I'd like you to start on a ceiling-mounted three-arm delta robot that picks food portions off a belt, turns them and packs them. Our buyers are packing firms that run their own lines two shifts a day and pay for every repair. Their own fitters must be able to change worn joints and drives on site with hand tools. We plan on 200 a year. The build cost should stay under €15,000 without the control cabinet, which we already have.

It has to carry 3 kg, gripper included, over a working diameter of 1300 mm through at least 120 mm of height, and still cover 900 mm through 250 mm. I want 120 cycles a minute on the usual path of 25 mm up, 300 across and 25 down, repeating within ±0.2 mm, with half a turn of the gripper each way. Customers' grippers have the ISO 9409-1-31.5-4-M5 pattern with an open 16 mm centre, and take vacuum from an M5 port there. The line to the robot is 6 mm tube. The cabinet gives 200 V and 1.5 kW. The robot gets washed every day with warm water and mild foam, so make it IP67, and nothing may drip from inside it onto the food.

The frame is fixed: three pads 120° apart around a 740 mm opening, each with two M16 holes 96 mm apart on a line 385 mm from the centre. The robot hangs under the pads. Keep it below 130 kg, and the housing no deeper than 450 mm below them, because belts and guards come close. There is 1.2 m of free height above the frame for people to work from.

# The design

**1. Loads from the pick cycle**

At 120 cycles a minute, one way takes 0.25 s over a 350 mm path. A smooth motion peaks at 2π × 0.35 / 0.25² = 35 m/s² and 2.8 m/s. I size the structure for 200 N at the gripper, which is 3 kg at 67 m/s², gravity included. Heights below count from the plane of the shoulder axes.

**2. Arms and rods that reach the rim without straightening**

The shoulders lie 215 mm from the centre, the upper arms are 370 long and the rods 850. With the plate at the far rim, 120 mm below the top of its room, the shoulder-to-ball distance is √(817² + 760²) = 1116 mm, and arm and rod span 1221. Rods of 750 would span 1121 and stand almost straight, where the robot loses control.

The working room is 1300 across from 640 to 780 down, then narrows to 1040 at 940. A full cylinder to 940 would need 1245 mm, which these links can't span.

**3. The turning motor stays in the housing**

A servo and gearbox on the moving plate would add 2.1 kg to a 3 kg payload. They stand in the housing instead and turn the gripper through a telescopic ball spline and two universal joints.

- Bend: at the top of the rim, atan(650 / 695) = 43°, against 45° allowed.
- Length: 695 to 1123 mm in use, 633 to 1147 between stops.
- Torque: the 16 N m peak becomes 16 / cos 43° = 22 N m in the shaft; the spline is rated 30.

An acetal stud with a 3 mm neck holds the end stop on the spline's tip. It parts at about 7.1 mm² × 65 MPa = 460 N, so a pull past full stretch breaks a cheap turned part. The telescope then slides apart; a catch that keeps its tube off the food is still missing.

**4. Shoulder drives that fit a shallow housing**

The drives lie flat under the base floor. A housed servo with brake, typically 160 mm long, would end 355 mm from the centre, outside the cover's wall. I use a frameless motor, a flat brake and a kit encoder behind a 31:1 planetary reducer; they end 313 mm out on their axis.

At the centre, payload, plate and half the rods and shaft come to about 5.4 kg and need 5.4 × 35 = 189 N. That is 189 / (1.5 × 0.632) = 199 N in one rod pair, or 61 N m on its 308 mm lever. The rotor with its shaft and brake disc adds about 19 N m, the arm and gravity some 15; the sum is a brief peak. The drive gives 93 N m rated and 280 peak; the reducer allows 130 and 320. Speed needs 330°/s of 580.

The reducer's taper bearings carry the arm. Seven M6 screws hold the hub by friction: 7 × 16 kN × 0.15 × 25 mm = 420 N m. Planetary reducers with 1 arcmin of play serve both price and repeatability.

**5. Light links with dry joints a fitter can change**

The rods are carbon tube, 16 × 13. With 100 GPa they buckle at π² × 100,000 × 1815 / 850² = 2.5 kN; I estimate 640 N at the worst point of the rim. Aluminium tube of that size would add 0.35 kg over six rods.

The joints swing up to asin(650 / 850) = 50° sideways, too far for common rod ends. So 18 mm hardened balls run in half cups with dry moulded liners. At each end of a rod pair a spring pulls the cups on: stretched 9.75 mm at 19.2 N/mm, it gives 187 N. Removing the pivot pins frees a pair, and a worn liner can be changed on its own.

**6. Vacuum through the turning flange**

The spindle runs in two bearings inside a fixed swivel housing. Two PTFE seals on a hardened 20 mm land pass the vacuum into its bore. A cap nut draws the flange on and ends in the M5 port, 14 mm across, inside the gripper's 16 mm centre.

**7. A housing that drains and stays light**

Base and cover are aluminium sand castings. The base, about 37 kg, would weigh some 100 kg in iron with the same walls and break the mass limit. A welded stainless housing needs many formed panels and still has to be milled; at 200 a year, patterns are the cheaper route.

The cover's underside slopes 8° and 9°, so water runs off. The seam band is squeezed from 7.5 to 6 mm, the lid gasket from 12 to 10. Each shoulder has a V-ring against the cover and a lip seal on a ground journal. The telescope's tube is closed at its lower end.

**8. Two cables, nothing along the arms**

Motor phases have their own socket, rated 700 V DC; encoder and 24 V lines have another. A board in the drum makes the encoders' 5 V, so the long cable's voltage drop doesn't reach them. A button releases the brakes.

**Making**

- Base, cover: sand cast A356, seats milled; the cover's walls drafted.
- Arm hubs, elbow heads: investment cast A356-T6, for hollow spigots; interfaces milled.
- Drive brackets: milled 6061. Moving plate: milled 7075.
- Motor housings, end shields, encoder caps, seal rings, sockets, sleeve, swivel housing, tool flange, mount, posts: turned 6061, with bores that must align cut in one chucking.
- Rotor shafts: turned 42CrMo4, ground.
- Ball studs, spindle, tube plug: turned 420, hardened and ground.
- Journals, pivot pins, nipple: turned 303, the journals ground for their seals.
- Hub caps, guide disc, stop stud: turned acetal.
- Liners (PPSU) and bushes (acetal): moulded.
- Lid, load rings, forks: laser-cut 304, forks bent. Connector panel: laser-cut 5052.
- Springs: coiled 304. Band: moulded EPDM. Flat gaskets: die-cut EPDM. Board: etched FR4.

**Bought**

Reducers, motors, brakes, encoders, rotation servo and gearbox, universal joints, ball spline, carbon tubes, bearings, seals, connectors and fasteners.

**Assembly and service**

1. Build and test each shoulder drive on the bench; dowel and bolt it under the base.
2. Fit posts, board, panel and harness.
3. Raise the cover, connect its looped lines from above, and lower the rotation drive with its shaft through the centre.
4. Close the lid; fit seal rings and bonded arms.
5. Pin the plate to the shaft; set the rods on their balls and pin the springs.
6. Zero each axis with a flat gauge key in two facing notches.

The rotation drive lifts out with its shaft pushed together and needs about 0.9 m above the frame. A shoulder drive comes out downward once the lid, the moving plate, all three arms with their journals and seal rings, and the cover are off.

**Check**

- 3 kg: structure sized for it; fatigue and the life of liners, reducers and spline over two shifts must be worked out, then tested.
- Working room: met, 1300 through 140 mm (120 asked) and at least 1040 through 300 (900 through 250 asked).
- 120 cycles: met by calculation at the centre; rim and motor heating to be tested.
- ±0.2 mm: not shown. The reducers' play is 0.11 mm at an elbow, and the tool is much less stiff at the rim; the error there must be worked out, then tested.
- Half a turn: range met, 360° each way. Done within one 0.25 s stroke it averages 720°/s. The axis gives 1200, so its speed curve needs a flat top: the smooth motion above would peak at 1440. To be tested with a gripper.
- Gripper pattern, M5 port and 6 mm tube: met, with four M5 on 31.5 mm and push-in unions. The hose from the cover to the swivel isn't in the model: the robot needs one, unless the buyer confirms that grippers bring it.
- 200 V: met by all four motors; whether the cabinet also gives 24 V has to be asked. 1.5 kW average: to be worked out and tested, as the motors' ratings add up to 3.2 kW.
- IP67, daily foam wash and no drips: to be tested.
- Frame: met; each ear has two M16 holes 96 apart at 385, the 732 mm lid passes the 740 opening, and service needs 0.9 m of the 1.2 above.
- Mass: met, 115 kg of 130.
- Housing depth: met, 387 mm of 450.
- On-site repair: met with hand tools, though changing one shoulder drive means taking off all three arms; times to be tested.
- €15,000: not costed; quotes must settle it before release. Sand castings, planetary reducers, bought tubes and moulded liners serve it.

The inner edge of each ear's sunk field is dressed by hand. Still open: the shaft clears the cover's funnel by about 3 mm at full swing, which casting tolerance can use up, so the funnel must be milled or widened; the plate sinks slowly while the release button is held and can trap a hand, so its speed must be worked out and limited.

**Arms that nothing solid stops**

The shoulders have software limits only, so after a wrong zero or an encoder fault an arm can swing on and crush a hand against the cover or frame with 280 / 0.37 = 757 N at its elbow, and 280 / 0.1 = 2800 N at 100 mm from the shoulder's axis. Solid stops are missed, and the robot can't be released without them: each shoulder needs a fixed, cushioned stop just beyond both ends of its working travel, which the model that follows doesn't have. The seal ring can't carry them: 40 mm from the axis a stop takes 280 / 0.04 = 7000 N from the drive alone, and six M3 screws hold the ring. The cover's wall is only 6 mm thick. Still to be worked out are where the arm can meet the bracket or the base, and a cushion that catches arm and rotor at 580°/s without passing the reducer's 320 N m.

A raised arm can trap a hand against the cover within its working travel too, where no stop helps. So every guard door gets a switch in the cabinet's two-channel stop circuit: opening it cuts the drives' torque and lets the brakes fall in. The stopping time, to be measured, sets how far the guards must stand from the arms.

design.py (build123d, millimetres) builds the pieces and their assembly, and ends with product, the parts list, where each made piece names the folder of its shop programs. Its other words: bodies: what moves as one, the first standing still; joins: how the copies of a body hold; joints: a tree, each at 0 in the pose drawn; loops: pins that close a linkage; couples: gears, screws, belts and cables; springs: their two ends; cables: drawn only; order: each copy with the way it comes from, and how far; show: about six seconds of the product at work; stands: false if it is held, hung or bolted down; mounted: what a wall, door or bench holds; yearly: how many are made in a year; spec: the ratings, loads, sizes and flows of such a product; drives: what moves each axis; tools: tool points with their payload. Part 1 of 4:

FILE: design.py
"""Four-axis ceiling delta robot for washdown picking: 3 kg, 1300 mm working diameter."""
import functools
import math

from build123d import *


# ---- Linkage. Heights count from the plane of the shoulder axes; azimuths in a sector from its arm.
ARM_ANGLES = (180, 300, 60)
SECTORS = (0, 120, 240)
SHOULDER_R, ARM_L, BALL_DROP = 215, 370, 33
ROD_L, BALL_SPAN, PLATE_R = 850, 110, 48
ROD_RUN = SHOULDER_R + ARM_L - PLATE_R
PLATE_Z = -BALL_DROP - math.sqrt(ROD_L**2 - ROD_RUN**2)
SHOULDER_RANGE, SIDE_SWING, SHAFT_SWING = (-44, 110), 52, 45
WORK_D, PICK_D, WORK_TOP_Z, WORK_RIM_Z, WORK_FLOOR_Z = 1300, 1040, -640, -780, -940  # the plate's working room, a cylinder over a cone

# ---- Cover
RIM_Z, COVER_WALL, DRAFT = 157, 6, 1.5
LOBE_APEX_Z, LOBE_SLOPE = -117, 8
LOBE_R, LOBE_TAPER, LOBE_CORNER, LOBE_EDGE = 358, 6, 27, 23
HUB_WALL_V, SIDE_AZ, SIDE_DRAFT = 44, 64, 3
PAN_R, PAN_TAPER, PAN_APEX_Z, PAN_SLOPE, PAN_EDGE = 320, 4, 6, 9, 16
NOTCH_U, NOTCH_V, NOTCH_Z, NOTCH_SLOPE, NOTCH_EDGE = 264, 56, 91, 28, 12
FUNNEL_R, FUNNEL_ANGLE, FUNNEL_EDGE = 129, 31, 12
DOME_Z, DOME_HOLE = 130, 62  # top of the funnel
BLEND = 8
PAD_D, PAD_V, PAD_HOLE = 104, 46, 92
LOBE_POST, PAN_POST = (160, 198), (261, 95)  # (u, v) and (radius, azimuth)
RECESS_D, LOBE_SEAT_Z, PAN_SEAT_Z, SEAT_T = 36, -73, 55, 8
SEAT_MARGIN, POST_PILOT = 12, (16.2, 3)  # a spot face is this much smaller than its recess; the short posts centre the cover
BUTTON_AT, BUTTON_RECESS_D, BUTTON_SEAT_Z, BUTTON_HOLE = (270, 76), 48, 58, 22.5
AIR_OUT_AT, AIR_HOLE = (270, 196), 12.5  # outlet for the tool hose
COVER_EARTH_AT, COVER_EARTH_Z = (222, 78), 62
BAND_Z, BAND_T, BAND_WEB, BAND_SQUEEZE = 135, 4, 12, 1.5
BAND_CROWN = 2  # its face bulges by this at half height

# ---- Base
BASE_Z, FLOOR_T, BASE_WALL, DRUM_R = 163, 20, 14, 364
FLOOR_Z = BASE_Z + FLOOR_T
EAR_AZ, EAR_R, EAR_W, EAR_CORNER, EAR_Z, EAR_TOP_Z = 37, 412, 204, 48, 272, 297
EAR_BOLT_R, EAR_BOLT_SPAN, EAR_BOLT_D = 385, 96, 17.5  # M16 to the frame
EAR_BOLTS = [(EAR_BOLT_R, side * EAR_BOLT_SPAN / 2) for side in (-1, 1)]
EAR_EYE, EAR_EYE_M, EAR_DOWEL, EAR_DOWEL_D = (394, -11), 12, (394, 11), 10  # thread for a lifting eye
FIELD_BREAK_IN = 9  # the rim of an ear's field is chamfered to this far inside its middle; the rest lies behind the drum's wall and is dressed by hand
EAR_HOLES = [(EAR_BOLTS, EAR_BOLT_D), ([EAR_EYE], EAR_EYE_M), ([EAR_DOWEL], EAR_DOWEL_D)]
EAR_EDGE, EAR_FIELD_W = 4, 34  # one long sunk field under each ear takes all its holes
FOOT_SPOT_D, SPOT_H = 22, 1.5
POCKET_A, POCKET_W, POCKET_Z, POCKET_BLEND = 340, 190, 187, 4
LABEL_AT, LABEL_LEAN, LABEL_FIELD = (296, 202), 35, (36, 16, 3)  # a sunk field over each arm
GASKET_Z, TOP_Z, RIM_R, MOUTH_R = 310, 320, 355, 333
LID_D, LID_T, LID_GASKET_T, LID_PCD, LID_BOLTS = 732, 4, 12, 688, 15
LID_BREAK, EAR_BREAK, MOUTH_BREAK = 0.5, 1, 0.5  # chamfers on the cut edges that a hand meets
HANDLE_R, HANDLE_SPAN, HANDLE_D, HANDLE_H, HANDLE_THREAD = 200, 120, 10, 40, (5, 12)  # two handles on the lid
BONDED_SEAL_T, BOSS_D, TAG_T, LOCK_WASHER_T = 1, 14, 1, 0.6
RIB_R, RIB_T, RIB_H, CENTRE_BOSS_D, BOSS_H = 90, 12, 26, 132, 4
WINDOW_AT, WINDOW_D, LEAD_HOLE = (212, 200), 56, 30  # cable ways through the floor
RIB_AZ, SADDLE_RIBS, SADDLE_R, SADDLE_SPAN, HARNESS_Z = -2, (-60, 0, 120), 222, 44, 236
PORT_W, PORT_H, PORT_Z = 152, 50, 229
PANEL_W, PANEL_H, PANEL_T, PANEL_CORNER, PANEL_ROOM = 184, 79, 3, 6, 2
PANEL_GASKET_T, PANEL_SPACER_D, PANEL_SPACER_T = 4, 7, 3  # the screws clamp on spacers in the gasket
PANEL_SCREWS = [(b, z) for b in (-85, 85) for z in (-20, 20)] + [(b, z) for b in (-32, 32) for z in (-33, 33)]
POWER_AT, SIGNAL_AT, AIR_IN_AT = (34, 0), (-2, -11), (66, -14)
POWER_M, SIGNAL_M, AIR_M = 36, 16, 12  # the power socket has the bayonet of a VG 95234 shell 20, 34 across, and the MIL-DTL-5015 insert 20-27
POWER_FLATS = 41
VENT_AT, VENT_SPOT_D, FRAME_EARTH_AT = (76, 252), 18, (76, 202)
BOARD_AT, BOARD_W, BOARD_H, BOARD_T, STANDOFF_L = (178, 90), 116, 84, 1.6, 10
BOARD_HOLES = [(x, y) for x in (-53, 53) for y in (-37, 37)]
HEADER_PITCH, PLUG_TOP, PLUG_GRIP = 2.5, 11, 0.04  # JST XH
HEADERS = {  # pins, and places on the board
    "Supply": (3, [(38, 26)]),
    "Bus": (10, [(11, 26)]),
    "Pair": (2, [(48, 11), (-36, 26), (-50, 11), (-16, 26)]),  # three brakes and the release button
    "Encoder": (5, [(28, 11), (-32, 11), (8, 11), (-12, 11)]),
}
CELL_AT, CELL_SCREWS = (0, -26), ((-23.24, 6), (23.24, -6))  # Keystone 2460 holder
EARTH_AT, BONDING_AT = (215, 45), (262, 66)  # screws for the supply's earth and for the cover's lead
POST_D, POST_STUD_L, POST_RELIEF = 16, 16, (7.7, 3)
POST_FLATS, POST_FLATS_L, POST_FLATS_AT = 14, 12, 35

# ---- Shoulder drive, along its axis from the arm's plane
OUTPUT_V, BRACKET_T, BRACKET_W, BRACKET_WEB, BRACKET_BORE = 58, 54, 132, 10, 70
BRACKET_WINDOW = (88, 52, 98, 12)  # width, height, centre above the axis, corner
FOOT_BOLTS = [(x, z) for x in (-30, 30) for z in (15, 41)]
FOOT_DOWELS = [(-52, 28), (52, 28)]  # a round dowel, and a diamond pin that is relieved along the line between them
DIAMOND_LANDS, DIAMOND_FLANK, DIAMOND_FIT = {6: 1, 8: 1.6}, 30, (0.02, 0.02)  # lands by size, angle of the flats; shank over size (p6), head under size (f7)
REDUCER_D, FLANGE_D, FLANGE_T, FLANGE_PCD, RATIO = 90, 128, 10, 116, 31
MOTOR_BOLT_L, MOTOR_WASHER = 35, (9, 1)
OUT_D, OUT_PCD, OUT_PILOT = 63, 50, 31.5  # ISO 9409-1-50-7-M6
CLAMP_D, CLAMP_W, CLAMP_Z, CLAMP_SCREW_R, CLAMP_KEY_HOLE = 34, 7.6, -7.4, 11.5, 4  # the reducer's input hub, from its back face
MOTOR_V = OUTPUT_V + BRACKET_T + FLANGE_T
MOTOR_D, MOTOR_L, MOTOR_FOOT_T, MOTOR_PILOT = 106, 56, 8, 50
STATOR_D, STATOR_BORE, STATOR_Z, STATOR_L = 94, 58, 11, 40
ROTOR_D, ROTOR_BORE, ROTOR_Z, ROTOR_L = 57, 40, 17, 28
SHIELD_T, SHIELD_SPIGOT, SHIELD_PCD, SHIELD_LIP, SHIELD_SINK = 9, 3, 100, 2, (7, 3)  # the lip centres the brake
WIRE_CHANNEL, WIRE_HOLE = (77, 12, 5), (40, 10)  # over the end winding: circle, width, depth; on to the socket: radius, diameter
LUG_W, LUG_L, LUG_R, MOTOR_SOCKET_Z, MOTOR_SOCKET_W, MOTOR_SOCKET_PCD, TERMINAL_ROOM = 30, 27, 51, 14, 25, 28, (14, 15)
MOTOR_PLUG_L = 60
REAR_BEARING_Z, REAR_SEAT_H = MOTOR_L - SHIELD_SPIGOT, 10
BRAKE_Z, BRAKE_D, BRAKE_L, BRAKE_PCD = MOTOR_L + SHIELD_T, 66, 24, 58
BRAKE_BORE, BRAKE_SINK = 21, (6, 4)
ENCODER_Z, ENCODER_D, ENCODER_L, ENCODER_PCD, ENCODER_OUTLET_R = BRAKE_Z + BRAKE_L, 35, 14, 28, 27
CAP_D, CAP_L, CAP_FLANGE_T, CAP_SLOT_W, CAP_SLOT_Z = 44, 17, 3, 8, 9
SUN_KEY, BRAKE_KEY = (5, 14, -12), (4, 10, 72)  # DIN 6885: width, length, centre
RING_V, RING_D, RING_SPIGOT_D, RING_PCD, RING_M = 33, 100, 89, 80, 3
V_RING_FITTED = 9  # a V-90A seals within 1.2 of this
RING_T = PAD_V - RING_V - V_RING_FITTED
SEAL_D, SEAL_T, SEAL_SINK, JOURNAL_D = 70, 7, 2.5, 60  # the seal lies behind the zero notch

# ---- Upper arm
HUB_D, HUB_BACK_V, HUB_FACE_V, HUB_FLOOR_V, HUB_BORE, HUB_CAP_T = 76, -42, 32, 22, 63, 4
HUB_CAP_SPIGOT, HUB_CAP_GROOVE_D, HUB_CAP_SCREW, HUB_CAP_SEAL = 15, 59.7, (5, 4.5), (11, 2.7)  # two grooves: middle and width
LOAD_RING_T, LOAD_RING_BORE, HUB_DOWEL_L = 4, 32, 45  # the ring spreads the bolts' load and shuts the dowel in
PRY_AZ, PRY_NOTCH = 60, (8, 1.5)  # for a blade under the cap: width, depth
ZERO_NOTCH = (4, 2)  # width, depth: at an axis's zero two of these face each other, and one flat gauge key slides into both
SHOULDER_NOTCH_R, TOOL_NOTCH_R = 33, 19  # they run in to these radii
COLLAR_D, COLLAR_U, COLLAR_BLEND = 66, 54, 4
HUB_CORE_R, HUB_CORE_EDGE = 40, 2  # the spigot's hollow ends on this radius about the shoulder's axis
TUBE_D, TUBE_BORE, HUB_SPIGOT_L, HEAD_SPIGOT_L, SPIGOT_BORE = 62, 58, 50, 36, 48
HEAD_D, HEAD_BACK, HEAD_FULL, HEAD_FRONT = 65, -24, -4, 8
BAR_D, BAR_L = 14, 76
HEAD_BAR_D, HEAD_BAR_EDGE, HEAD_BAR_BLEND = 18, 1.5, 3  # 650 N in a rod give 27 MPa in a boss, and 50 at most in its blend
BOND = 0.25  # epoxy line on a diameter; a jig on the dowel, stud and pin holes holds length and twist while it cures

# ---- Ball joints, rods and spring units
BALL_D, NECK_D, STUD_CONE, STUD_THREAD_L, STUD_FLATS = 18, 8.5, (9.5, 13.5), 13, 12
STUD_SEAT = (BALL_SPAN - BAR_L) / 2
CUP_D, CUP_BLEND, LINER_D, LINER_PLAY, PEG_D = 25, 20, 20.2, 0.06, 4
CUP_LIP = 0.8  # the cup runs on straight past the ball's centre, so that the rod's force can't wedge it off
SHANK_D, SOCKET_L, SOCKET_COLLAR_D, SOCKET_SPIGOT_L = 14, 54, 17, 24
SOCKET_CONE = ((SHANK_D, SOCKET_L - 14), (SOCKET_COLLAR_D, SOCKET_L - 8))
SOCKET_RAMP, SOCKET_RAMP_R = (15, 26), 6  # the socket is cut back to here, to clear stud and boss in the side swing
ROD_D, ROD_BORE = 16, 13
SOCKET_BORE, NECK_BLEND = (8, 30), 1.5
PIVOT_Z, PIN_D, CLIP_GROOVE = 32, 4, (3.2, 0.65)  # DIN 6799
FORK_T, FORK_W, FORK_GAP, FORK_REACH, FORK_BEND_R, BUSH_D, BUSH_PLAY = 2.5, 12, 22, 25, 2.5, 6, 0.25
HOOK_NOTCH_D = 4
SPRING_D, SPRING_WIRE, SPRING_COILS, SPRING_FREE = 19, 3, 9, 56
HOOK_R = (SPRING_D - SPRING_WIRE) / 2
HOOK_AT = FORK_REACH - HOOK_R + math.sqrt((HOOK_R - SPRING_WIRE / 2) ** 2 - ((FORK_W - HOOK_NOTCH_D) / 2) ** 2)
SPRING_L = BALL_SPAN - 2 * HOOK_AT

# ---- Moving plate and tool swivel, from the plane of the plate's balls
PLATE_T, PLATE_EDGE, PLATE_NOTCH_R, PLATE_PCD = BAR_D, 6, 6, 42
SWIVEL_D, SWIVEL_Z, SWIVEL_SPIGOT_D, SWIVEL_PORT_Z, PLUG_AZ = 52, -35, 34, -20, 240
SPINDLE_D, SPINDLE_LAND_D, SPINDLE_END_D, SPINDLE_END_Z, AIR_BORE, AIR_FEED_D = 17, 20, 14, -66.5, 5, 2.5
UPPER_SEAL, UPPER_BEARING, LOWER_BEARING, LOWER_SEAL = (30, 5), (30, 7), (26, 5), (28, 4)  # outside, width: lip seals, 6903 and 6803
SPINDLE_CLIP, HOUSING_CLIP = (16.2, 1.1, 1), (31.4, 1.3, 1.2)  # groove's diameter and width, ring's thickness: DIN 471 for 17, DIN 472 for 30
CLIP_ROOM, BEARING_FLOAT = 1.5, 0.5
CLIP_Z = PLATE_T / 2 - UPPER_SEAL[1] - CLIP_ROOM
UPPER_BEARING_Z, LOWER_BEARING_Z, TOOL_NECK_Z = CLIP_Z - UPPER_BEARING[1], SWIVEL_Z + LOWER_SEAL[1] + BEARING_FLOAT, SWIVEL_Z - 1
LAND_Z = LOWER_BEARING_Z + LOWER_BEARING[1]
GLAND_D, GLAND_W, SWIVEL_SEALS_Z = 24.9, 2.2, (LAND_Z + 2.7, UPPER_BEARING_Z - 3.2)  # grooves for PTFE rotary seals on a shaft of 20
AIR_FEED_Z, AIR_Z, AIR_ROOM_W = SWIVEL_PORT_Z + 0.8, -17, 7  # the feed holes lie off the ports' centres, and open into a ring between the seals
AIR_WAIST, LAND_LEAD = (18.6, 3, 2), (19, 1.5)  # the seals ride over these at assembly: diameter, width and ramp at the cross hole; lead-in
TOOL_KEY = (5, 28, (TOOL_NECK_Z + SPINDLE_END_Z) / 2)  # 26 MPa on the flange at rated torque, 50 at peak
TOOL_D, TOOL_NECK_D, TOOL_TOP_Z, TOOL_Z = 68, 23, -43, -74
TOOL_PCD, TOOL_RECESS_D, TOOL_RECESS_H = 31.5, 20, 7  # ISO 9409-1-31.5-4-M5
NIPPLE_D, NIPPLE_OUT, NIPPLE_FLATS = 14, 10, (12, 6)
NIPPLE_M, NIPPLE_PITCH, NIPPLE_THREAD_L, NIPPLE_HOLE_L, SPINDLE_STUD_L, SPINDLE_RELIEF = 10, 1, 10, 12, 9, (8.4, 2)

# ---- Telescopic shaft and rotation drive
YOKE_D, YOKE_L, YOKE_THROAT, YOKE_PIN, YOKE_PIN_D, SHAFT_D = 28, 30, 16, 23, 5, 14
YOKE_EAR_W, YOKE_GAP, TRUNNION_D = 11, 18, 6.4
LOWER_JOINT_Z, UPPER_JOINT_Z = PLATE_Z + 38, DOME_Z - 37
SHAFT_SPAN = UPPER_JOINT_Z - LOWER_JOINT_Z
OUTER_D, OUTER_BORE, OUTER_L, PLUG_D, PLUG_L, PLUG_FLOOR_Z = 24, 21, 600, 27, 26, YOKE_L + 3
SLEEVE_D, SLEEVE_L, SLEEVE_PLAIN, SLEEVE_SHOULDER = 31, 116, 90, 12
SLEEVE_SCREW_Z, SLEEVE_SCREW_AZ, SLEEVE_SCREW_L = -39.5, (255, 165), 5
BUSHING_D, BUSHING_L, DIMPLE_H = 23, 40, 1
WIPER_D, WIPER_T, WIPER_GROOVE = 26.4, 3, (28.4, 2)
SLEEVE_DEPTH = WIPER_T + BUSHING_L
BUSHING_KEY, KEYWAY_END_Z = (3, 25, -WIPER_T - BUSHING_L / 2), -34.5  # DIN 6885; a groove under the blind keyway takes its chips
SHAFT_VENT_Z, SHAFT_VENT_M = -SLEEVE_DEPTH - SLEEVE_SHOULDER / 2, 5
TIP_D, BUFFER_D, BUFFER_L, DISC_T, DISC_NOTCH_D, STOP_PAD = 10, 19, 3, 3, 4, (30, 3)
STOP_HEAD_D, STOP_HEAD_T, STOP_FLATS, STOP_THREAD, STOP_NECK = 16, 3, 14, (5, 10), (3, 2)
SHAFT_SHORTEST = OUTER_L + STOP_PAD[1] + YOKE_L
SPLINE_END = SHAFT_SHORTEST - PLUG_FLOOR_Z - STOP_HEAD_T - 1
SHAFT_LONGEST = SPLINE_END - DISC_T - BUFFER_L + OUTER_L - SLEEVE_DEPTH
MOUNT_D, MOUNT_BORE, MOUNT_FLANGE_D, MOUNT_FLANGE_T, MOUNT_PCD = 80, 64, 116, 8, 100
MOUNT_Z, GEAR_Z, MOUNT_SEAT_Z = DOME_Z + 4, DOME_Z + 18, FLOOR_Z + BOSS_H
GEAR_D, GEAR_BARREL, GEAR_L, GEAR_PILOT, GEAR_PCD, TOOL_RATIO = 60, 49, 67, 40, 52, 15
SERVO_W, SERVO_L, SERVO_PILOT, SERVO_PCD, SERVO_SHAFT_L = 60, 82, 50, 70, 26
DOME_GASKET = (78, DOME_HOLE, 5)

# ---- Standard threads and heads
PITCH = {2.5: 0.45, 3: 0.5, 4: 0.7, 5: 0.8, 6: 1, 8: 1.25, 10: 1.5, 12: 1.75}
TAP_DRILL = {2.5: 2.05, 3: 2.5, 4: 3.3, 5: 4.2, 6: 5, 8: 6.8, 10: 8.5, 12: 10.2}
CLEARANCE = {2.5: 2.9, 3: 3.4, 4: 4.5, 5: 5.5, 6: 6.6, 8: 9, 10: 11}
M8_RELIEF = (6.2, 2.5)
CAP_HEAD = {2.5: (4.5, 2), 3: (5.5, 2.5), 4: (7, 3), 5: (8.5, 4), 6: (10, 5), 10: (16, 8)}  # across, key
# Size and depth of the blind threads, dowel holes and counterbores
LID_THREAD, MOUNT_THREAD, BOARD_THREAD, EARTH_THREAD, SADDLE_THREAD, PANEL_THREAD = (8, 17), (6, 14), (3, 8), (5, 12), (4, 10), (5, 9)
POST_THREAD, MOTOR_THREAD, FOOT_THREAD, SHIELD_THREAD, STUD_THREAD = (6, 15), (5, 18), (10, 27), (3, 9), (8, STUD_THREAD_L + 2)
SWIVEL_THREAD, PORT_THREAD, TOOL_THREAD, LUG_THREAD, GEAR_THREAD = (4, 12.5), (5, 6), (5, 10), (3, 6.5), (5, 10)
FOOT_DOWEL, TOOL_DOWEL, RING_SINK, GEAR_SINK, PORT_SPOT, JOURNAL_RECESS_H = (8, 14), (5, 8), (6, 5), (9.5, 6), (10, 1), 12
FLANGE_DOWEL, RING_DOWEL, SWIVEL_DOWEL, VENT_SPOT = (6, 11), (4, 6), (3, 6), (9, 0.8)
UP, DOWN = (Align.CENTER, Align.CENTER, Align.MIN), (Align.CENTER, Align.CENTER, Align.MAX)


def sin(angle):
    return math.sin(math.radians(angle))


def cos(angle):
    return math.cos(math.radians(angle))


def tan(angle):
    return math.tan(math.radians(angle))


def polar(radius, azimuth):
    return radius * cos(azimuth), radius * sin(azimuth)


def circle_of(count, diameter, start=0):
    return [polar(diameter / 2, start + 360 * i / count) for i in range(count)]


def turned_by(point, angle):
    return point[0] * cos(angle) - point[1] * sin(angle), point[0] * sin(angle) + point[1] * cos(angle)


def in_sectors(points, offset=0):
    return [turned_by(p, a + offset) for a in SECTORS for p in points]


OUT_BOLTS, OUT_DOWEL = circle_of(8, OUT_PCD)[1:], polar(OUT_PCD / 2, 0)
FLANGE_BOLTS, FLANGE_DOWELS = circle_of(8, FLANGE_PCD, 22.5), circle_of(2, FLANGE_PCD)
FLANGE_DOWEL_AT = FLANGE_DOWELS[0]  # the reducer is centred by its case, so one diamond pin clocks it
RING_DOWEL_AT, PLATE_DOWEL_AT = polar(RING_PCD / 2, 30), polar(PLATE_PCD / 2, 0)
SWIVEL_DOWEL_AT = turned_by(PLATE_DOWEL_AT, ARM_ANGLES[0])
SHIELD_BOLTS, BRAKE_BOLTS, ENCODER_BOLTS = circle_of(6, SHIELD_PCD), circle_of(3, BRAKE_PCD, 30), circle_of(2, ENCODER_PCD)
RING_BOLTS, MOUNT_BOLTS, GEAR_BOLTS = circle_of(6, RING_PCD), circle_of(6, MOUNT_PCD, 30), circle_of(4, GEAR_PCD, 45)
SERVO_BOLTS, PLATE_BOLTS, TOOL_BOLTS = circle_of(4, SERVO_PCD, 45), circle_of(6, PLATE_PCD, 30), circle_of(4, TOOL_PCD, 45)
CAP_BOLTS, MOTOR_SOCKET_BOLTS = circle_of(3, BRAKE_PCD, 90), circle_of(4, MOTOR_SOCKET_PCD, 45)
DISC_NOTCHES = circle_of(4, OUTER_BORE, 45)
HANDLE_BOLTS = [(x * HANDLE_R, y * HANDLE_SPAN / 2) for x in (-1, 1) for y in (-1, 1)]
LID_HOLES = circle_of(LID_BOLTS, LID_PCD, 13)
BASE_BOLTS = in_sectors([(SHOULDER_R + x, OUTPUT_V + z) for x, z in FOOT_BOLTS])
BASE_DOWELS = in_sectors([(SHOULDER_R + x, OUTPUT_V + z) for x, z in FOOT_DOWELS])
LOBE_POSTS, PAN_POSTS = in_sectors([LOBE_POST]), in_sectors([polar(*PAN_POST)])
BOARD_PLACE = Pos(*polar(*BOARD_AT), FLOOR_Z + BOSS_H + STANDOFF_L) * Rot(0, 0, BOARD_AT[1] - 90)
BOARD_BOSSES = [tuple((BOARD_PLACE * Pos(x, y)).position)[:2] for x, y in BOARD_HOLES]
EARTH_BOSSES = [polar(*EARTH_AT), polar(*BONDING_AT)]
SADDLE_PLACES = [Rot(0, 0, RIB_AZ + a) * Pos(SADDLE_R, 0, HARNESS_Z) for a in SADDLE_RIBS]
SADDLE_BOLTS = [polar(SADDLE_R + side * SADDLE_SPAN / 2, RIB_AZ + a) for a in SADDLE_RIBS for side in (-1, 1)]


def pocket_wall(sector):
    """The back wall of an ear's pocket: x across, y up, z outward."""
    azimuth = SECTORS[sector] + EAR_AZ
    return Plane((*polar(POCKET_A, azimuth), 0), x_dir=(*polar(1, azimuth + 90), 0), z_dir=(*polar(1, azimuth), 0))


# ---- Features that many pieces share


def half_section(*corners):
    """Half of a round piece's section, from corners (diameter, z) or (diameter, z, chamfer)."""
    points = []
    for i, (d, z, *edge) in enumerate(corners):
        here = Vector(d / 2, z)
        for other in (corners[i - 1], corners[(i + 1) % len(corners)]) if edge else ():
            points.append(here + (Vector(other[0] / 2, other[1]) - here).normalized() * edge[0])
        points += [] if edge else [here]
    with BuildSketch(Plane.XZ) as section:
        Polygon(*points, align=None)
    return section.sketch


def groove(outside, root, middle, width):
    """The corners of a groove in a half section."""
    return [(outside, middle - width / 2), (root, middle - width / 2), (root, middle + width / 2), (outside, middle + width / 2)]


def holes(face, points, d, depth):
    """Plain holes that go into a face."""
    with Locations(*[face * Pos(x, y) for x, y in points]):
        Cylinder(d / 2, depth, align=DOWN, mode=Mode.SUBTRACT)


def tapped(face, points, size, depth):
    """Blind threads, drilled three pitches deeper."""
    holes(face, points, size, depth)
    holes(face, points, TAP_DRILL[size], depth + 3 * PITCH[size])


def countersinks(face, points, d, size):
    """Breaks the mouths of holes at 45 degrees."""
    with Locations(*[face * Pos(x, y) for x, y in points]):
        Cone(d / 2 - size, d / 2 + size, 2 * size, align=DOWN, mode=Mode.SUBTRACT)


def above(z):
    return Plane.XY.offset(z)


def below(z):
    """A face that looks down, with y mirrored by looking from underneath."""
    return Plane((0, 0, z), x_dir=(1, 0, 0), z_dir=(0, 0, -1))


def mirrored(points):
    return [(x, -y) for x, y in points]


def key_seat(key, shaft_d):
    """Seat for a round-ended DIN 6885 key on the +x side of a shaft."""
    width, length, centre = key
    with BuildSketch(Plane.YZ.offset(shaft_d / 2 - key_depth(width))) as seat:
        with Locations((0, centre)):
            SlotOverall(length, width, rotation=90)
    extrude(seat.sketch, width, mode=Mode.SUBTRACT)


def key_depth(width):
    return {3: 1.8, 4: 2.5, 5: 3}[width]


def keyway_reach(width, bore):
    return bore / 2 + width - key_depth(width) + 0.3


def keyway(width, bore, z0, z1):
    with Locations((0, 0, z0)):
        Box(keyway_reach(width, bore), width, z1 - z0, align=(Align.MIN, Align.CENTER, Align.MIN), mode=Mode.SUBTRACT)


def zero_notch(face, azimuth, rim, inner):
    """Runs in along a face, from a round rim to the inner radius."""
    width, depth = ZERO_NOTCH
    with BuildSketch(face) as notch:
        with PolarLocations(rim, 1, azimuth):
            SlotCenterToCenter(2 * (rim - inner), width)
    extrude(notch.sketch, -depth, mode=Mode.SUBTRACT)


def make_ring(outside, bore, height):
    with BuildPart() as ring:
        with BuildSketch():
            Circle(outside / 2)
            Circle(bore / 2, mode=Mode.SUBTRACT)
        extrude(amount=height)
    return ring.part


# ---- Cover, band, base and lid


def drafted_wall(azimuth, distance, draft, inset):
    """An upright wall of the cover that faces the azimuth and leans in below the rim."""
    normal = Vector(*polar(cos(draft), azimuth), -sin(draft))
    return Plane(Vector(*polar(distance, azimuth), RIM_Z) - normal * inset, z_dir=normal)


def lobe_outline(z, inset):
    """A drive lobe's plan at a height: between the hub wall, the outer wall and the side wall."""
    fall = RIM_Z - z
    with BuildSketch() as lobe:
        Circle(LOBE_R - inset - fall * tan(LOBE_TAPER))
        split(bisect_by=Plane.XZ.offset(-HUB_WALL_V - inset - fall * tan(DRAFT)), keep=Keep.BOTTOM)
        split(bisect_by=Plane.XZ.rotated((0, 0, SIDE_AZ)).offset(inset + fall * tan(SIDE_DRAFT)), keep=Keep.TOP)
        fillet(lobe.vertices(), LOBE_CORNER - inset)
    return lobe.sketch


def lobe_body(inset, top):
    sections = [Pos(0, 0, z) * lobe_outline(z, inset) for z in (LOBE_APEX_Z, top)]
    apex = LOBE_APEX_Z + inset / cos(LOBE_SLOPE)
    with BuildPart() as lobe:
        loft(sections, ruled=True)
        revolve(half_section((0, apex - 20), (2 * EAR_R, apex - 20), (2 * EAR_R, apex + EAR_R * tan(LOBE_SLOPE)), (0, apex)), Axis.Z, mode=Mode.SUBTRACT)
        fillet(lobe.edges(Select.NEW), LOBE_EDGE - inset)
    return lobe.part


def notch_body(inset):
    """The room in which an upper arm rises."""
    back = lambda z: NOTCH_U - inset - (RIM_Z - z) * tan(DRAFT)
    knee, top = NOTCH_Z + 0.6 * inset, RIM_Z + 40
    with BuildPart() as notch:
        with BuildSketch(Plane.XZ) as side:
            Polygon((back(top), top), (back(knee), knee), (back(knee) - knee / tan(NOTCH_SLOPE), 0), (EAR_R, 0), (EAR_R, top), align=None)
            fillet(side.vertices().sort_by_distance((back(knee), knee, 0))[0], 24 - inset)
        extrude(amount=100, both=True)
        split(bisect_by=drafted_wall(90, -NOTCH_V, DRAFT, inset), keep=Keep.TOP)
        fillet([e for e in notch.edges() if e.center().X < PAN_R and 10 < e.center().Z < top - 10], BLEND + 2 + inset)
    return notch.part


@functools.cache
def cover_body(inset=0):
    """The cover's outside, or with an inset its inside: three drive lobes under a shallow pan, and the shaft's funnel."""
    top = RIM_Z + inset
    across = lambda z: 2 * (PAN_R - inset / cos(PAN_TAPER) - (RIM_Z - z) * tan(PAN_TAPER))
    apex = PAN_APEX_Z + inset / cos(PAN_SLOPE)
    corner = (apex + across(0) / 2 * tan(PAN_SLOPE)) / (1 - tan(PAN_TAPER) * tan(PAN_SLOPE))
    funnel = lambda z: 2 * (FUNNEL_R + inset / cos(FUNNEL_ANGLE) - z * tan(FUNNEL_ANGLE))
    dome = DOME_Z - COVER_WALL + inset
    lobe, notch = lobe_body(inset, top), notch_body(inset)
    with BuildPart() as body:
        with BuildSketch(Plane.XZ.rotated((0, 0, EAR_AZ))) as pan:
            Polygon((0, apex + 20 * tan(PAN_SLOPE)), (20, apex + 20 * tan(PAN_SLOPE)), (across(corner) / 2, corner), (across(top) / 2, top), (0, top), align=None)
            fillet(pan.vertices().sort_by_distance((PAN_R, corner, 0))[0], PAN_EDGE - inset)
        revolve(axis=Axis.Z)
        add([Rot(0, 0, a) * notch for a in SECTORS], mode=Mode.SUBTRACT)
        fillet([e for e in body.edges(Select.NEW) if e.center().Z < top - 1], NOTCH_EDGE - inset)
        add([Rot(0, 0, a) * lobe for a in SECTORS])
        fillet([e for e in body.edges(Select.NEW) if e.center().Z < top - 1], BLEND)
        with BuildSketch(Plane.XZ) as cone:
            Polygon((0, LOBE_APEX_Z), (funnel(LOBE_APEX_Z) / 2, LOBE_APEX_Z), (funnel(dome) / 2, dome), (0, dome), align=None)
            fillet(cone.vertices().sort_by_distance((funnel(dome) / 2, dome, 0))[0], BLEND + inset)
        revolve(axis=Axis.Z, mode=Mode.SUBTRACT)
        fillet([e for e in body.edges(Select.NEW) if e.center().Z < top - 1], FUNNEL_EDGE - inset)
    return body.part


def cover_seats():
    """Recesses in the cover's underside: place, diameter, height of the seat, its thickness, hole."""
    return [
        *[(p, RECESS_D, LOBE_SEAT_Z, SEAT_T, 7) for p in LOBE_POSTS],
        *[(p, RECESS_D, PAN_SEAT_Z, SEAT_T, 7) for p in PAN_POSTS],
        (polar(*BUTTON_AT), BUTTON_RECESS_D, BUTTON_SEAT_Z, COVER_WALL, BUTTON_HOLE),
        (polar(*AIR_OUT_AT), RECESS_D, PAN_SEAT_Z, COVER_WALL, AIR_HOLE),
    ]


def cover_recesses():
    return [Pos(*at, z - SPOT_H) * Cone(d / 2 + 4, d / 2 - 4, 18 - SPOT_H, align=DOWN) for at, d, z, _, _ in cover_seats()]


def hub_wall(sector, v):
    """A plane across a shoulder's axis, looking out of its lobe."""
    return Plane(Rot(0, 0, sector) * Pos(SHOULDER_R, v, 0) * Rot(90, 0, 0))


@functools.cache
def cover_casting():
    outside, inside, recesses = cover_body(), cover_body(COVER_WALL), cover_recesses()
    with BuildPart() as room:
        add(inside)
        for (x, y), d, z, thick, _ in cover_seats():
            rim = POST_PILOT[1] if (x, y) in PAN_POSTS else 0
            with Locations((x, y, z + thick + rim)):
                Cone(d / 2 + 11, d / 2 - 3, 28 + rim, align=DOWN, mode=Mode.SUBTRACT)
        holes(above(COVER_EARTH_Z), [polar(*COVER_EARTH_AT)], BOSS_D, 28)
    with BuildPart() as cover:
        add(outside)
        with Locations(*[hub_wall(a, PAD_V) for a in SECTORS]):
            Cylinder(PAD_D / 2, COVER_WALL, align=DOWN)
        add(room.part, mode=Mode.SUBTRACT)
        for recess in recesses:
            add(recess, mode=Mode.SUBTRACT)
        for a in SECTORS:
            holes(hub_wall(a, PAD_V - 1), [(0, 0)], PAD_HOLE, 2 * COVER_WALL + 2)
    return cover.part


def make_cover():
    casting = cover_casting()
    with BuildPart() as cover:
        add(casting)
        holes(above(DOME_Z), [(0, 0)], DOME_HOLE, 2 * COVER_WALL)
        tapped(above(COVER_EARTH_Z), [polar(*COVER_EARTH_AT)], *EARTH_THREAD)
        holes(above(PAN_SEAT_Z + SEAT_T + POST_PILOT[1]), PAN_POSTS, *POST_PILOT)
        for at, recess, z, thick, d in cover_seats():
            holes(above(z), [at], recess - SEAT_MARGIN, SPOT_H)
            holes(above(z + thick + 1), [at], d, thick + 2)
    return cover.part


@functools.cache
def seam_outline(grow):
    """The stepped outline of the seam between cover and base, grown outward."""
    lobe = lobe_outline(RIM_Z, -grow)
    with BuildSketch() as outline:
        Circle(PAN_R + grow)
        for a in SECTORS:
            with Locations(Rot(0, 0, a) * Pos(NOTCH_U + grow, grow - NOTCH_V)):
                Rectangle(100, 130, align=Align.MIN, mode=Mode.SUBTRACT)
        add([Rot(0, 0, a) * lobe for a in SECTORS])
        for point, radius in (((PAN_R, -NOTCH_V), NOTCH_EDGE + grow), ((NOTCH_U, -NOTCH_V), BLEND + 2 - grow),
                              ((NOTCH_U, HUB_WALL_V), BLEND - grow), (polar(PAN_R, SIDE_AZ), BLEND - grow)):
            for corner in in_sectors([point]):
                fillet(outline.vertices().sort_by_distance((*corner, 0))[0], radius)
    return outline.sketch.face()


def drum_body(grow, radius, z0, z1):
    """Runs from the seam's outline at z0 into a circle at z1."""
    edges = seam_outline(grow).outer_wire().order_edges()
    starts = [e @ 0 for e in edges]
    way = 1 if sum(a.cross(b).Z for a, b in zip(starts, starts[1:])) > 0 else -1
    share = 360 * way / sum(e.length for e in edges)
    azimuth = along = math.degrees(math.atan2(starts[0].Y, starts[0].X))
    marks = [azimuth]
    for e in edges:
        a, b = e @ 0, e @ 1
        azimuth += math.degrees(math.atan2(a.cross(b).Z, a.dot(b)))
        along += e.length * share
        marks.append(0.6 * azimuth + 0.4 * along)
    rim = Wire([Edge.make_three_point_arc(*[(*polar(radius, a), z1) for a in (p, (p + q) / 2, q)]) for p, q in zip(marks, marks[1:])])
    return Solid.make_loft([Pos(0, 0, z0) * Wire(edges), rim], ruled=True)


def make_band():
    """Seals the seam, and skirts the cover's rim."""
    sections = [Pos(0, 0, z) * seam_outline(grow) for z, grow in ((BAND_Z, BAND_T), ((BAND_Z + BASE_Z) / 2, BAND_T + BAND_CROWN), (BASE_Z, BAND_T))]
    with BuildPart() as band:
        loft(sections)
        extrude(Pos(0, 0, BAND_Z) * seam_outline(-0.5), RIM_Z - BAND_SQUEEZE - BAND_Z, dir=(0, 0, 1), mode=Mode.SUBTRACT)
        extrude(Pos(0, 0, BAND_Z) * seam_outline(BAND_T - BAND_WEB), BASE_Z - BAND_Z, dir=(0, 0, 1), mode=Mode.SUBTRACT)
    return band.part


def ear_outline():
    with BuildSketch() as ear:
        Circle(EAR_R)
        with Locations((POCKET_A - 4, 0)):
            Rectangle(100, EAR_W, align=(Align.MIN, Align.CENTER), mode=Mode.INTERSECT)
        fillet(ear.vertices().filter_by(lambda v: v.X > DRUM_R and abs(v.Y) > 1), EAR_CORNER)
    return ear.sketch


@functools.cache
def base_outside():
    outline, fields = ear_outline(), [label_field(a) for a in SECTORS]
    with BuildPart() as ear:
        extrude(Pos(0, 0, EAR_Z) * outline, EAR_TOP_Z - EAR_Z, dir=(0, 0, 1))
        fillet([e for e in ear.edges().group_by(Axis.Z)[0] if e.center().X > POCKET_A], EAR_EDGE)
    with BuildPart() as drum:
        add(drum_body(BAND_T, DRUM_R, BASE_Z, EAR_TOP_Z))
        with Locations((0, 0, EAR_TOP_Z)):
            Cone(DRUM_R, DRUM_R - 0.6, TOP_Z - EAR_TOP_Z, align=UP)
        add([Rot(0, 0, a + EAR_AZ) * ear.part for a in SECTORS])
        add(fields, mode=Mode.SUBTRACT)
    return drum.part


@functools.cache
def base_room():
    """The inside of the drum, with its ribs and bosses"""
    inner, shelf = DRUM_R - BASE_WALL - 2, EAR_TOP_Z - 16
    with BuildPart() as room:
        add(drum_body(BAND_T - BASE_WALL, inner, FLOOR_Z, shelf))
        revolve(half_section((0, shelf), (2 * inner, shelf), (2 * MOUTH_R, shelf + 14), (2 * MOUTH_R, TOP_Z + 5), (0, TOP_Z + 5)), Axis.Z)
        for k in range(3):
            with Locations(pocket_wall(k).offset(-BASE_WALL) * Pos(0, PORT_Z)):
                Box(300, 300, 50, align=UP, mode=Mode.SUBTRACT)
        with Locations((0, 0, FLOOR_Z)):
            with PolarLocations(RIB_R, 6, RIB_AZ):
                Box(DRUM_R - RIB_R, RIB_T, RIB_H, align=(Align.MIN, Align.CENTER, Align.MIN), mode=Mode.SUBTRACT)
        with Locations(*SADDLE_PLACES):
            Box(SADDLE_SPAN + 14, RIB_T, HARNESS_Z - FLOOR_Z, align=DOWN, mode=Mode.SUBTRACT)
        holes(above(MOUNT_SEAT_Z), [(0, 0)], CENTRE_BOSS_D, BOSS_H)
        holes(above(FLOOR_Z + BOSS_H), BOARD_BOSSES + EARTH_BOSSES, BOSS_D, BOSS_H)
    return room.part


def pocket_body(sector):
    """As cast: the seats on its back wall are sunk into it by the mill."""
    with BuildPart() as pocket:
        with BuildSketch(pocket_wall(sector).offset(SPOT_H)):
            with Locations((0, (POCKET_Z + EAR_Z) / 2)):
                RectangleRounded(POCKET_W, EAR_Z - POCKET_Z, POCKET_BLEND + 1)
        extrude(amount=40)
        if sector:
            fillet(pocket.edges().group_by(Axis((0, 0, 0), pocket_wall(sector).z_dir))[0], POCKET_BLEND)
    return pocket.part


def label_field(sector):
    with BuildPart() as field:
        with BuildSketch(Plane(Rot(0, 0, sector) * Pos(LABEL_AT[0], 0, LABEL_AT[1]) * Rot(0, 90 + LABEL_LEAN, 90))):
            RectangleRounded(*LABEL_FIELD)
        extrude(amount=SPOT_H, both=True)
    return field.part


def ear_field():
    """What the mill takes from under an ear: x outward, z up into the ear."""
    with BuildPart() as field:
        with BuildSketch():
            SlotCenterToCenter(EAR_BOLT_SPAN, EAR_FIELD_W + 2 * MOUTH_BREAK, rotation=90)
        extrude(amount=MOUTH_BREAK, taper=45)
        split(bisect_by=Plane.YZ.offset(-FIELD_BREAK_IN))
        with BuildSketch():
            SlotCenterToCenter(EAR_BOLT_SPAN, EAR_FIELD_W, rotation=90)
        extrude(amount=SPOT_H)
    return field.part


def panel_seat():
    with BuildSketch(pocket_wall(0)) as seat:
        with Locations((0, PORT_Z)):
            RectangleRounded(PANEL_W + 2 * PANEL_ROOM, PANEL_H + 2 * PANEL_ROOM, PANEL_CORNER + PANEL_ROOM + 1)
    return seat.sketch


@functools.cache
def base_casting():
    outside, room, pockets = base_outside(), base_room(), [pocket_body(k) for k in range(3)]
    with BuildPart() as base:
        add(outside)
        add([room, *pockets], mode=Mode.SUBTRACT)
        with BuildSketch(pocket_wall(0)):
            with Locations((0, PORT_Z)):
                RectangleRounded(PORT_W, PORT_H, 8)
        extrude(amount=-BASE_WALL, mode=Mode.SUBTRACT)
        holes(above(FLOOR_Z), in_sectors([WINDOW_AT]), WINDOW_D, FLOOR_T)
        holes(above(FLOOR_Z), [polar(*BUTTON_AT), polar(*AIR_OUT_AT)], LEAD_HOLE, FLOOR_T)
    return base.part


def make_base():
    casting, seat, field = base_casting(), panel_seat(), ear_field()
    with BuildPart() as base:
        add(casting)
        ear_tops = base.faces().filter_by(Plane.XY).filter_by_position(Axis.Z, EAR_TOP_Z - 0.1, EAR_TOP_Z + 0.1)
        chamfer([e for e in ear_tops.edges() if math.hypot((e @ 0.5).X, (e @ 0.5).Y) > DRUM_R + EAR_BREAK], EAR_BREAK)
        extrude(seat, SPOT_H, mode=Mode.SUBTRACT)
        with Locations(above(EAR_Z)):
            with PolarLocations(EAR_BOLT_R, 3, EAR_AZ):
                add(field, mode=Mode.SUBTRACT)
        revolve(half_section((2 * RIM_R, GASKET_Z), (LID_D, GASKET_Z), (LID_D, TOP_Z), (2 * RIM_R, TOP_Z)), Axis.Z, mode=Mode.SUBTRACT)
        tapped(above(TOP_Z), LID_HOLES, *LID_THREAD)
        for points, d in EAR_HOLES:
            holes(above(EAR_TOP_Z), in_sectors(points, EAR_AZ), d, EAR_TOP_Z - EAR_Z)
            countersinks(above(EAR_TOP_Z), in_sectors(points, EAR_AZ), d, MOUTH_BREAK)
            countersinks(below(EAR_Z + SPOT_H), mirrored(in_sectors(points, EAR_AZ)), d, MOUTH_BREAK)
        holes(above(MOUNT_SEAT_Z), [(0, 0)], MOUNT_D, FLOOR_T + BOSS_H)
        tapped(above(MOUNT_SEAT_Z), MOUNT_BOLTS, *MOUNT_THREAD)
        holes(above(FLOOR_Z), BASE_BOLTS, CLEARANCE[10], FLOOR_T)
        holes(above(FLOOR_Z), BASE_BOLTS, FOOT_SPOT_D, SPOT_H)
        holes(above(FLOOR_Z), BASE_DOWELS, FOOT_DOWEL[0], FLOOR_T)
        holes(above(FLOOR_Z), LOBE_POSTS + PAN_POSTS, 10, FLOOR_T)
        tapped(above(FLOOR_Z + BOSS_H), BOARD_BOSSES, *BOARD_THREAD)
        tapped(above(FLOOR_Z + BOSS_H), EARTH_BOSSES, *EARTH_THREAD)
        tapped(above(HARNESS_Z), SADDLE_BOLTS, *SADDLE_THREAD)
        tapped(pocket_wall(0), [(b, PORT_Z + z) for b, z in PANEL_SCREWS], *PANEL_THREAD)
        holes(pocket_wall(1).offset(SPOT_H), [VENT_AT, FRAME_EARTH_AT], VENT_SPOT_D, SPOT_H)
        holes(pocket_wall(1), [VENT_AT], 8, BASE_WALL)
        tapped(pocket_wall(1), [FRAME_EARTH_AT], *PANEL_THREAD)
    return base.part


def make_lid():
    with BuildPart() as lid:
        Cylinder(LID_D / 2, LID_T, align=UP)
        chamfer(lid.edges().filter_by(GeomType.CIRCLE), LID_BREAK)
        holes(above(LID_T), LID_HOLES, CLEARANCE[8], LID_T)
        holes(above(LID_T), HANDLE_BOLTS, CLEARANCE[5], LID_T)
    return lid.part


def make_lid_gasket():
    return make_ring(LID_D, 2 * RIM_R, LID_GASKET_T)


def make_panel():
    with BuildPart() as panel:
        with BuildSketch():
            RectangleRounded(PANEL_W, PANEL_H, PANEL_CORNER)
        extrude(amount=PANEL_T)
        holes(above(PANEL_T), PANEL_SCREWS, CLEARANCE[5], PANEL_T)
        for at, size in ((POWER_AT, POWER_M), (SIGNAL_AT, SIGNAL_M), (AIR_IN_AT, AIR_M)):
            holes(above(PANEL_T), [at], size + 0.4, PANEL_T)
    return panel.part


def make_panel_gasket():
    with BuildPart() as gasket:
        with BuildSketch():
            RectangleRounded(PANEL_W, PANEL_H, PANEL_CORNER)
            RectangleRounded(PORT_W, PORT_H, 8, mode=Mode.SUBTRACT)
        extrude(amount=PANEL_GASKET_T)
        holes(above(PANEL_GASKET_T), PANEL_SCREWS, PANEL_SPACER_D - 0.1, PANEL_GASKET_T)
    return gasket.part


def make_dome_gasket():
    return make_ring(*DOME_GASKET)

def post(length):
    """Hangs under the base floor by its M10 stud, and takes a cover screw"""
    with BuildPart() as piece:
        revolve(half_section((0, -length), (POST_D, -length, 1), (POST_D, 0, 0.5), (POST_RELIEF[0], 0), POST_RELIEF, (10, POST_RELIEF[1]),
                             (10, POST_STUD_L, 1), (0, POST_STUD_L)), Axis.Z)
        tapped(below(-length), [(0, 0)], *POST_THREAD)
        with Locations(*[(side * (POST_FLATS / 2 + 2), 0, POST_FLATS_AT - length) for side in (-1, 1)]):
            Box(4, POST_D, POST_FLATS_L, mode=Mode.SUBTRACT)
    return piece.part


def make_long_post():
    return post(BASE_Z - LOBE_SEAT_Z - SEAT_T)


def make_short_post():
    return post(BASE_Z - PAN_SEAT_Z - SEAT_T)


def make_board():
    """Spreads the encoder lines, makes their 5 V, holds their backup cell and feeds the brakes"""
    with BuildPart() as board:
        Box(BOARD_W, BOARD_H, BOARD_T, align=UP)
        holes(above(BOARD_T), BOARD_HOLES, 3.2, BOARD_T)
        holes(above(BOARD_T) * Pos(*CELL_AT), CELL_SCREWS, 2.64, BOARD_T)
    return board.part


# ---- Shoulder drive: z runs along the axis into the lobe, y points down


def make_bracket():
    """Carries a drive under the base floor"""
    width, height, centre, corner = BRACKET_WINDOW
    foot = Plane.XZ.offset(BASE_Z)
    with BuildPart() as bracket:
        with BuildSketch():
            Circle(BRACKET_W / 2)
            Rectangle(BRACKET_W, BASE_Z, align=(Align.CENTER, Align.MAX))
            with Locations((0, -centre)):
                RectangleRounded(width, height, corner, mode=Mode.SUBTRACT)
        extrude(amount=BRACKET_T)
        revolve(half_section((0, 0), (BRACKET_BORE + 1, 0), (BRACKET_BORE, 0.5), (BRACKET_BORE, BRACKET_WEB), (REDUCER_D, BRACKET_WEB),
                             (REDUCER_D, BRACKET_T - 1), (REDUCER_D + 2, BRACKET_T), (0, BRACKET_T)), Axis.Z, mode=Mode.SUBTRACT)
        tapped(above(BRACKET_T), FLANGE_BOLTS, *MOTOR_THREAD)
        holes(above(BRACKET_T), [FLANGE_DOWEL_AT], *FLANGE_DOWEL)
        holes(above(BRACKET_WEB), RING_BOLTS, RING_M, BRACKET_WEB)
        holes(above(BRACKET_WEB), [RING_DOWEL_AT], RING_DOWEL[0], BRACKET_WEB)
        tapped(foot, FOOT_BOLTS, *FOOT_THREAD)
        holes(foot, FOOT_DOWELS, *FOOT_DOWEL)
    return bracket.part


CLAMP_SEAT = Plane((-CLAMP_SCREW_R, -6, CLAMP_Z), x_dir=(1, 0, 0), z_dir=(0, -1, 0))


def make_reducer_case():
    back = BRACKET_T + FLANGE_T
    with BuildPart() as case:
        revolve(half_section((OUT_D + 0.4, BRACKET_WEB + 1), (REDUCER_D - 0.03, BRACKET_WEB + 1, 1), (REDUCER_D - 0.03, BRACKET_T), (FLANGE_D, BRACKET_T), (FLANGE_D, back),
                             (MOTOR_PILOT, back, 0.5), (MOTOR_PILOT, back - 3.5), (CLAMP_D + 6, back - 3.5), (CLAMP_D + 6, back - 12), (24.4, back - 12),
                             (24.4, 42), (OUT_D + 0.4, 42)), Axis.Z)
        holes(above(back), FLANGE_BOLTS, CLEARANCE[5], FLANGE_T)
        holes(above(back), FLANGE_DOWELS, FLANGE_DOWEL[0], FLANGE_T)
        holes(Plane.XZ.offset(FLANGE_D / 2), [(-CLAMP_SCREW_R, back + CLAMP_Z)], CLAMP_KEY_HOLE, FLANGE_D / 2)  # for the key of the clamp screw
    return case.part


def make_reducer_output():
    with BuildPart() as carrier:
        revolve(half_section((0, 5), (OUT_PILOT, 5), (OUT_PILOT, 0, 0.5), (OUT_D, 0, 0.5), (OUT_D, 41.6), (0, 41.6)), Axis.Z)
        holes(above(41.6), [(0, 0)], 24.4, 12)
        holes(below(0), OUT_BOLTS, 6, 12)
        holes(below(0), [OUT_DOWEL], 6, 10)
    return carrier.part


def make_reducer_sun():
    """The motor's keyed shaft slides into its slit hub, which a screw then draws shut."""
    front, back = CLAMP_Z - CLAMP_W / 2, CLAMP_Z + CLAMP_W / 2
    with BuildPart() as sun:
        revolve(half_section((0, -34), (24, -34), (24, front), (CLAMP_D, front), (CLAMP_D, back), (14, back, 0.5), (14, -22), (0, -22)), Axis.Z)
        keyway(SUN_KEY[0], 14, -22, 0)
        with Locations((0, 0, front)):
            Box(CLAMP_D, 1.5, CLAMP_W, align=(Align.MAX, Align.CENTER, Align.MIN), mode=Mode.SUBTRACT)
            Box(CLAMP_D, CLAMP_D, 1, align=(Align.MAX, Align.CENTER, Align.MAX), mode=Mode.SUBTRACT)
        with Locations(CLAMP_SEAT):
            Box(8, CLAMP_W, CLAMP_D, align=UP, mode=Mode.SUBTRACT)
        holes(CLAMP_SEAT, [(0, 0)], CLEARANCE[4], 6)
        holes(CLAMP_SEAT, [(0, 0)], 4, CLAMP_D)
    return sun.part


def make_motor_housing():
    with BuildPart() as housing:
        revolve(half_section((29, -3), (MOTOR_PILOT - 0.03, -3, 0.5), (MOTOR_PILOT - 0.03, 0), (FLANGE_D, 0, 0.5), (FLANGE_D, MOTOR_FOOT_T, 0.5), (MOTOR_D, MOTOR_FOOT_T),
                             (MOTOR_D, MOTOR_L, 0.3), (STATOR_D, MOTOR_L, 0.5), (STATOR_D, STATOR_Z), (STATOR_D - 6, STATOR_Z), (STATOR_D - 6, 10),
                             (35, 10, 0.5), (35, 0), (29, 0)), Axis.Z)  # seat for a 6003 bearing
        holes(above(MOTOR_FOOT_T), FLANGE_BOLTS, CLEARANCE[5], MOTOR_FOOT_T)
        tapped(above(MOTOR_L), SHIELD_BOLTS, *SHIELD_THREAD)
    return housing.part


def make_stator():
    with BuildPart() as stator:
        revolve(half_section((STATOR_BORE + 3, 0), (STATOR_D - 0.06, 0, 0.5), (STATOR_D - 0.06, STATOR_L - 6), (STATOR_D - 4, STATOR_L - 6), (STATOR_D - 4, STATOR_L, 2),
                             (STATOR_BORE + 3, STATOR_L, 2), (STATOR_BORE + 3, STATOR_L - 6), (STATOR_BORE, STATOR_L - 6), (STATOR_BORE, 6), (STATOR_BORE + 3, 6)), Axis.Z)
    return stator.part


def make_rotor_shaft():
    rotor_end = ROTOR_Z + ROTOR_L
    with BuildPart() as shaft:
        revolve(half_section((0, -21), (13.99, -21, 0.5), (13.99, -2), (17.01, -2, 0.5), (17.01, 10), (21, 10), (21, 13), (ROTOR_BORE + 5, 13, 0.5), (ROTOR_BORE + 5, ROTOR_Z),
                             (ROTOR_BORE - 0.05, ROTOR_Z), (ROTOR_BORE - 0.05, rotor_end, 0.5), (19, rotor_end), (19, REAR_BEARING_Z), (15.01, REAR_BEARING_Z),
                             (15.01, REAR_BEARING_Z + 10, 0.5), (11.98, REAR_BEARING_Z + 10), (11.98, ENCODER_Z + 2, 0.5), (7.97, ENCODER_Z + 2), (7.97, ENCODER_Z + 10, 0.5),
                             (0, ENCODER_Z + 10)), Axis.Z)
        key_seat(SUN_KEY, 14)
        key_seat(BRAKE_KEY, 12)
    return shaft.part


LUG_FACE = Plane((0, -LUG_R, MOTOR_SOCKET_Z), x_dir=(1, 0, 0), z_dir=(0, -1, 0))


def shield_body():
    with BuildPart() as shield:
        revolve(half_section((32, -SHIELD_SPIGOT, 0.5), (STATOR_D - 0.03, -SHIELD_SPIGOT, 0.5), (STATOR_D - 0.03, 0), (MOTOR_D, 0, 0.3), (MOTOR_D, LUG_L, 0.5),
                             (BRAKE_D + 1, LUG_L), (BRAKE_D + 1, SHIELD_T + SHIELD_LIP), (BRAKE_D, SHIELD_T + SHIELD_LIP - 0.5), (BRAKE_D, SHIELD_T),
                             (26, SHIELD_T), (26, REAR_SEAT_H - SHIELD_SPIGOT), (32, REAR_SEAT_H - SHIELD_SPIGOT)), Axis.Z)  # seat for a 6002 bearing and its wave spring
    return shield.part


def make_end_shield():
    """The stator's leads lie in its ring channel and come out through the lug, where they are crimped to the flanged socket."""
    body, (circle, width, depth) = shield_body(), WIRE_CHANNEL
    with BuildPart() as shield:
        add(body)
        with BuildSketch(above(SHIELD_T + SHIELD_LIP)):
            Circle(MOTOR_D)
            Rectangle(LUG_W, MOTOR_D, align=(Align.CENTER, Align.MAX), mode=Mode.SUBTRACT)
        extrude(amount=LUG_L, mode=Mode.SUBTRACT)
        split(bisect_by=LUG_FACE, keep=Keep.BOTTOM)
        with BuildSketch(above(-SHIELD_SPIGOT)):
            Circle((circle + width) / 2)
            Circle((circle - width) / 2, mode=Mode.SUBTRACT)
        extrude(amount=depth, mode=Mode.SUBTRACT)
        holes(below(-SHIELD_SPIGOT), [(0, WIRE_HOLE[0])], WIRE_HOLE[1], SHIELD_SPIGOT + MOTOR_SOCKET_Z)
        holes(LUG_FACE, [(0, 0)], *TERMINAL_ROOM)
        tapped(LUG_FACE, MOTOR_SOCKET_BOLTS, *LUG_THREAD)
        holes(below(0), SHIELD_BOLTS, CLEARANCE[3], LUG_L)
        holes(above(SHIELD_T + SHIELD_LIP), SHIELD_BOLTS, *SHIELD_SINK)
        holes(above(SHIELD_T), BRAKE_BOLTS, 3, SHIELD_T + SHIELD_SPIGOT)
    return shield.part


def make_brake_body():
    with BuildPart() as brake:
        revolve(half_section((50, 0), (BRAKE_D - 0.03, 0, 0.5), (BRAKE_D - 0.03, BRAKE_L, 0.5), (BRAKE_BORE, BRAKE_L, 0.3), (BRAKE_BORE, 7), (50, 7)), Axis.Z)
        holes(above(BRAKE_L), BRAKE_BOLTS, CLEARANCE[3], BRAKE_L)
        holes(above(BRAKE_L), BRAKE_BOLTS, *BRAKE_SINK)
        holes(above(BRAKE_L), CAP_BOLTS, 3, 7)
        holes(above(BRAKE_L), ENCODER_BOLTS, 2.5, 6)
    return brake.part


def make_brake_disc():
    with BuildPart() as disc:
        revolve(half_section((12, 1, 0.5), (48, 1), (48, 6.8), (20, 6.8), (20, 13), (12, 13)), Axis.Z)
        keyway(BRAKE_KEY[0], 12, 0, 14)
    return disc.part


def make_encoder_head():
    """Its spigot centres it in the brake; its lead leaves through a moulded strain relief."""
    with BuildPart() as head:
        revolve(half_section((19, -2), (BRAKE_BORE - 0.02, -2, 0.3), (BRAKE_BORE - 0.02, 0), (ENCODER_D, 0), (ENCODER_D, ENCODER_L, 0.5), (0, ENCODER_L), (0, 10.5), (19, 10.5)), Axis.Z)
        with Locations(Plane.XZ.offset(ENCODER_OUTLET_R) * Pos(0, CAP_SLOT_Z)):
            Cylinder(CAP_SLOT_W / 2 - 0.3, ENCODER_OUTLET_R - ENCODER_PCD / 2, align=DOWN)
        holes(above(ENCODER_L), ENCODER_BOLTS, CLEARANCE[2.5], ENCODER_L)
        holes(above(ENCODER_L), ENCODER_BOLTS, 5, 6)
    return head.part


def make_encoder_cap():
    """Its slot is open toward the flange, so that it slides on over the encoder's lead."""
    with BuildPart() as cap:
        revolve(half_section((CAP_D - 5, 0, 0.5), (BRAKE_D, 0, 0.3), (BRAKE_D, CAP_FLANGE_T, 0.3), (CAP_D, CAP_FLANGE_T), (CAP_D, CAP_L, 1), (0, CAP_L),
                             (0, CAP_L - 2), (CAP_D - 5, CAP_L - 2)), Axis.Z)
        holes(above(CAP_FLANGE_T), CAP_BOLTS, CLEARANCE[3], CAP_FLANGE_T)
        with BuildSketch(Plane.XZ):
            SlotCenterToCenter(2 * CAP_SLOT_Z, CAP_SLOT_W, rotation=90)
        extrude(amount=BRAKE_D, mode=Mode.SUBTRACT)
    return cap.part


def make_seal_ring():
    """A dowel clocks it to the bracket, so that its zero notch comes back to the same place."""
    back, floor = OUTPUT_V - RING_V, SEAL_SINK + SEAL_T
    with BuildPart() as ring:
        revolve(half_section((SEAL_D, 0, 0.5), (RING_D, 0, 1.5), (RING_D, RING_T, 0.3), (RING_SPIGOT_D, RING_T), (RING_SPIGOT_D, back, 1), (BRACKET_BORE - 0.04, back),
                             (BRACKET_BORE - 0.04, back + 3, 0.5), (OUT_D + 2, back + 3), (OUT_D + 2, floor), (SEAL_D, floor)), Axis.Z)
        holes(below(0), RING_BOLTS, CLEARANCE[RING_M], back)
        holes(below(0), RING_BOLTS, *RING_SINK)
        holes(above(back), [RING_DOWEL_AT], *RING_DOWEL)
        zero_notch(below(0), 90, RING_D / 2, SHOULDER_NOTCH_R)
    return ring.part
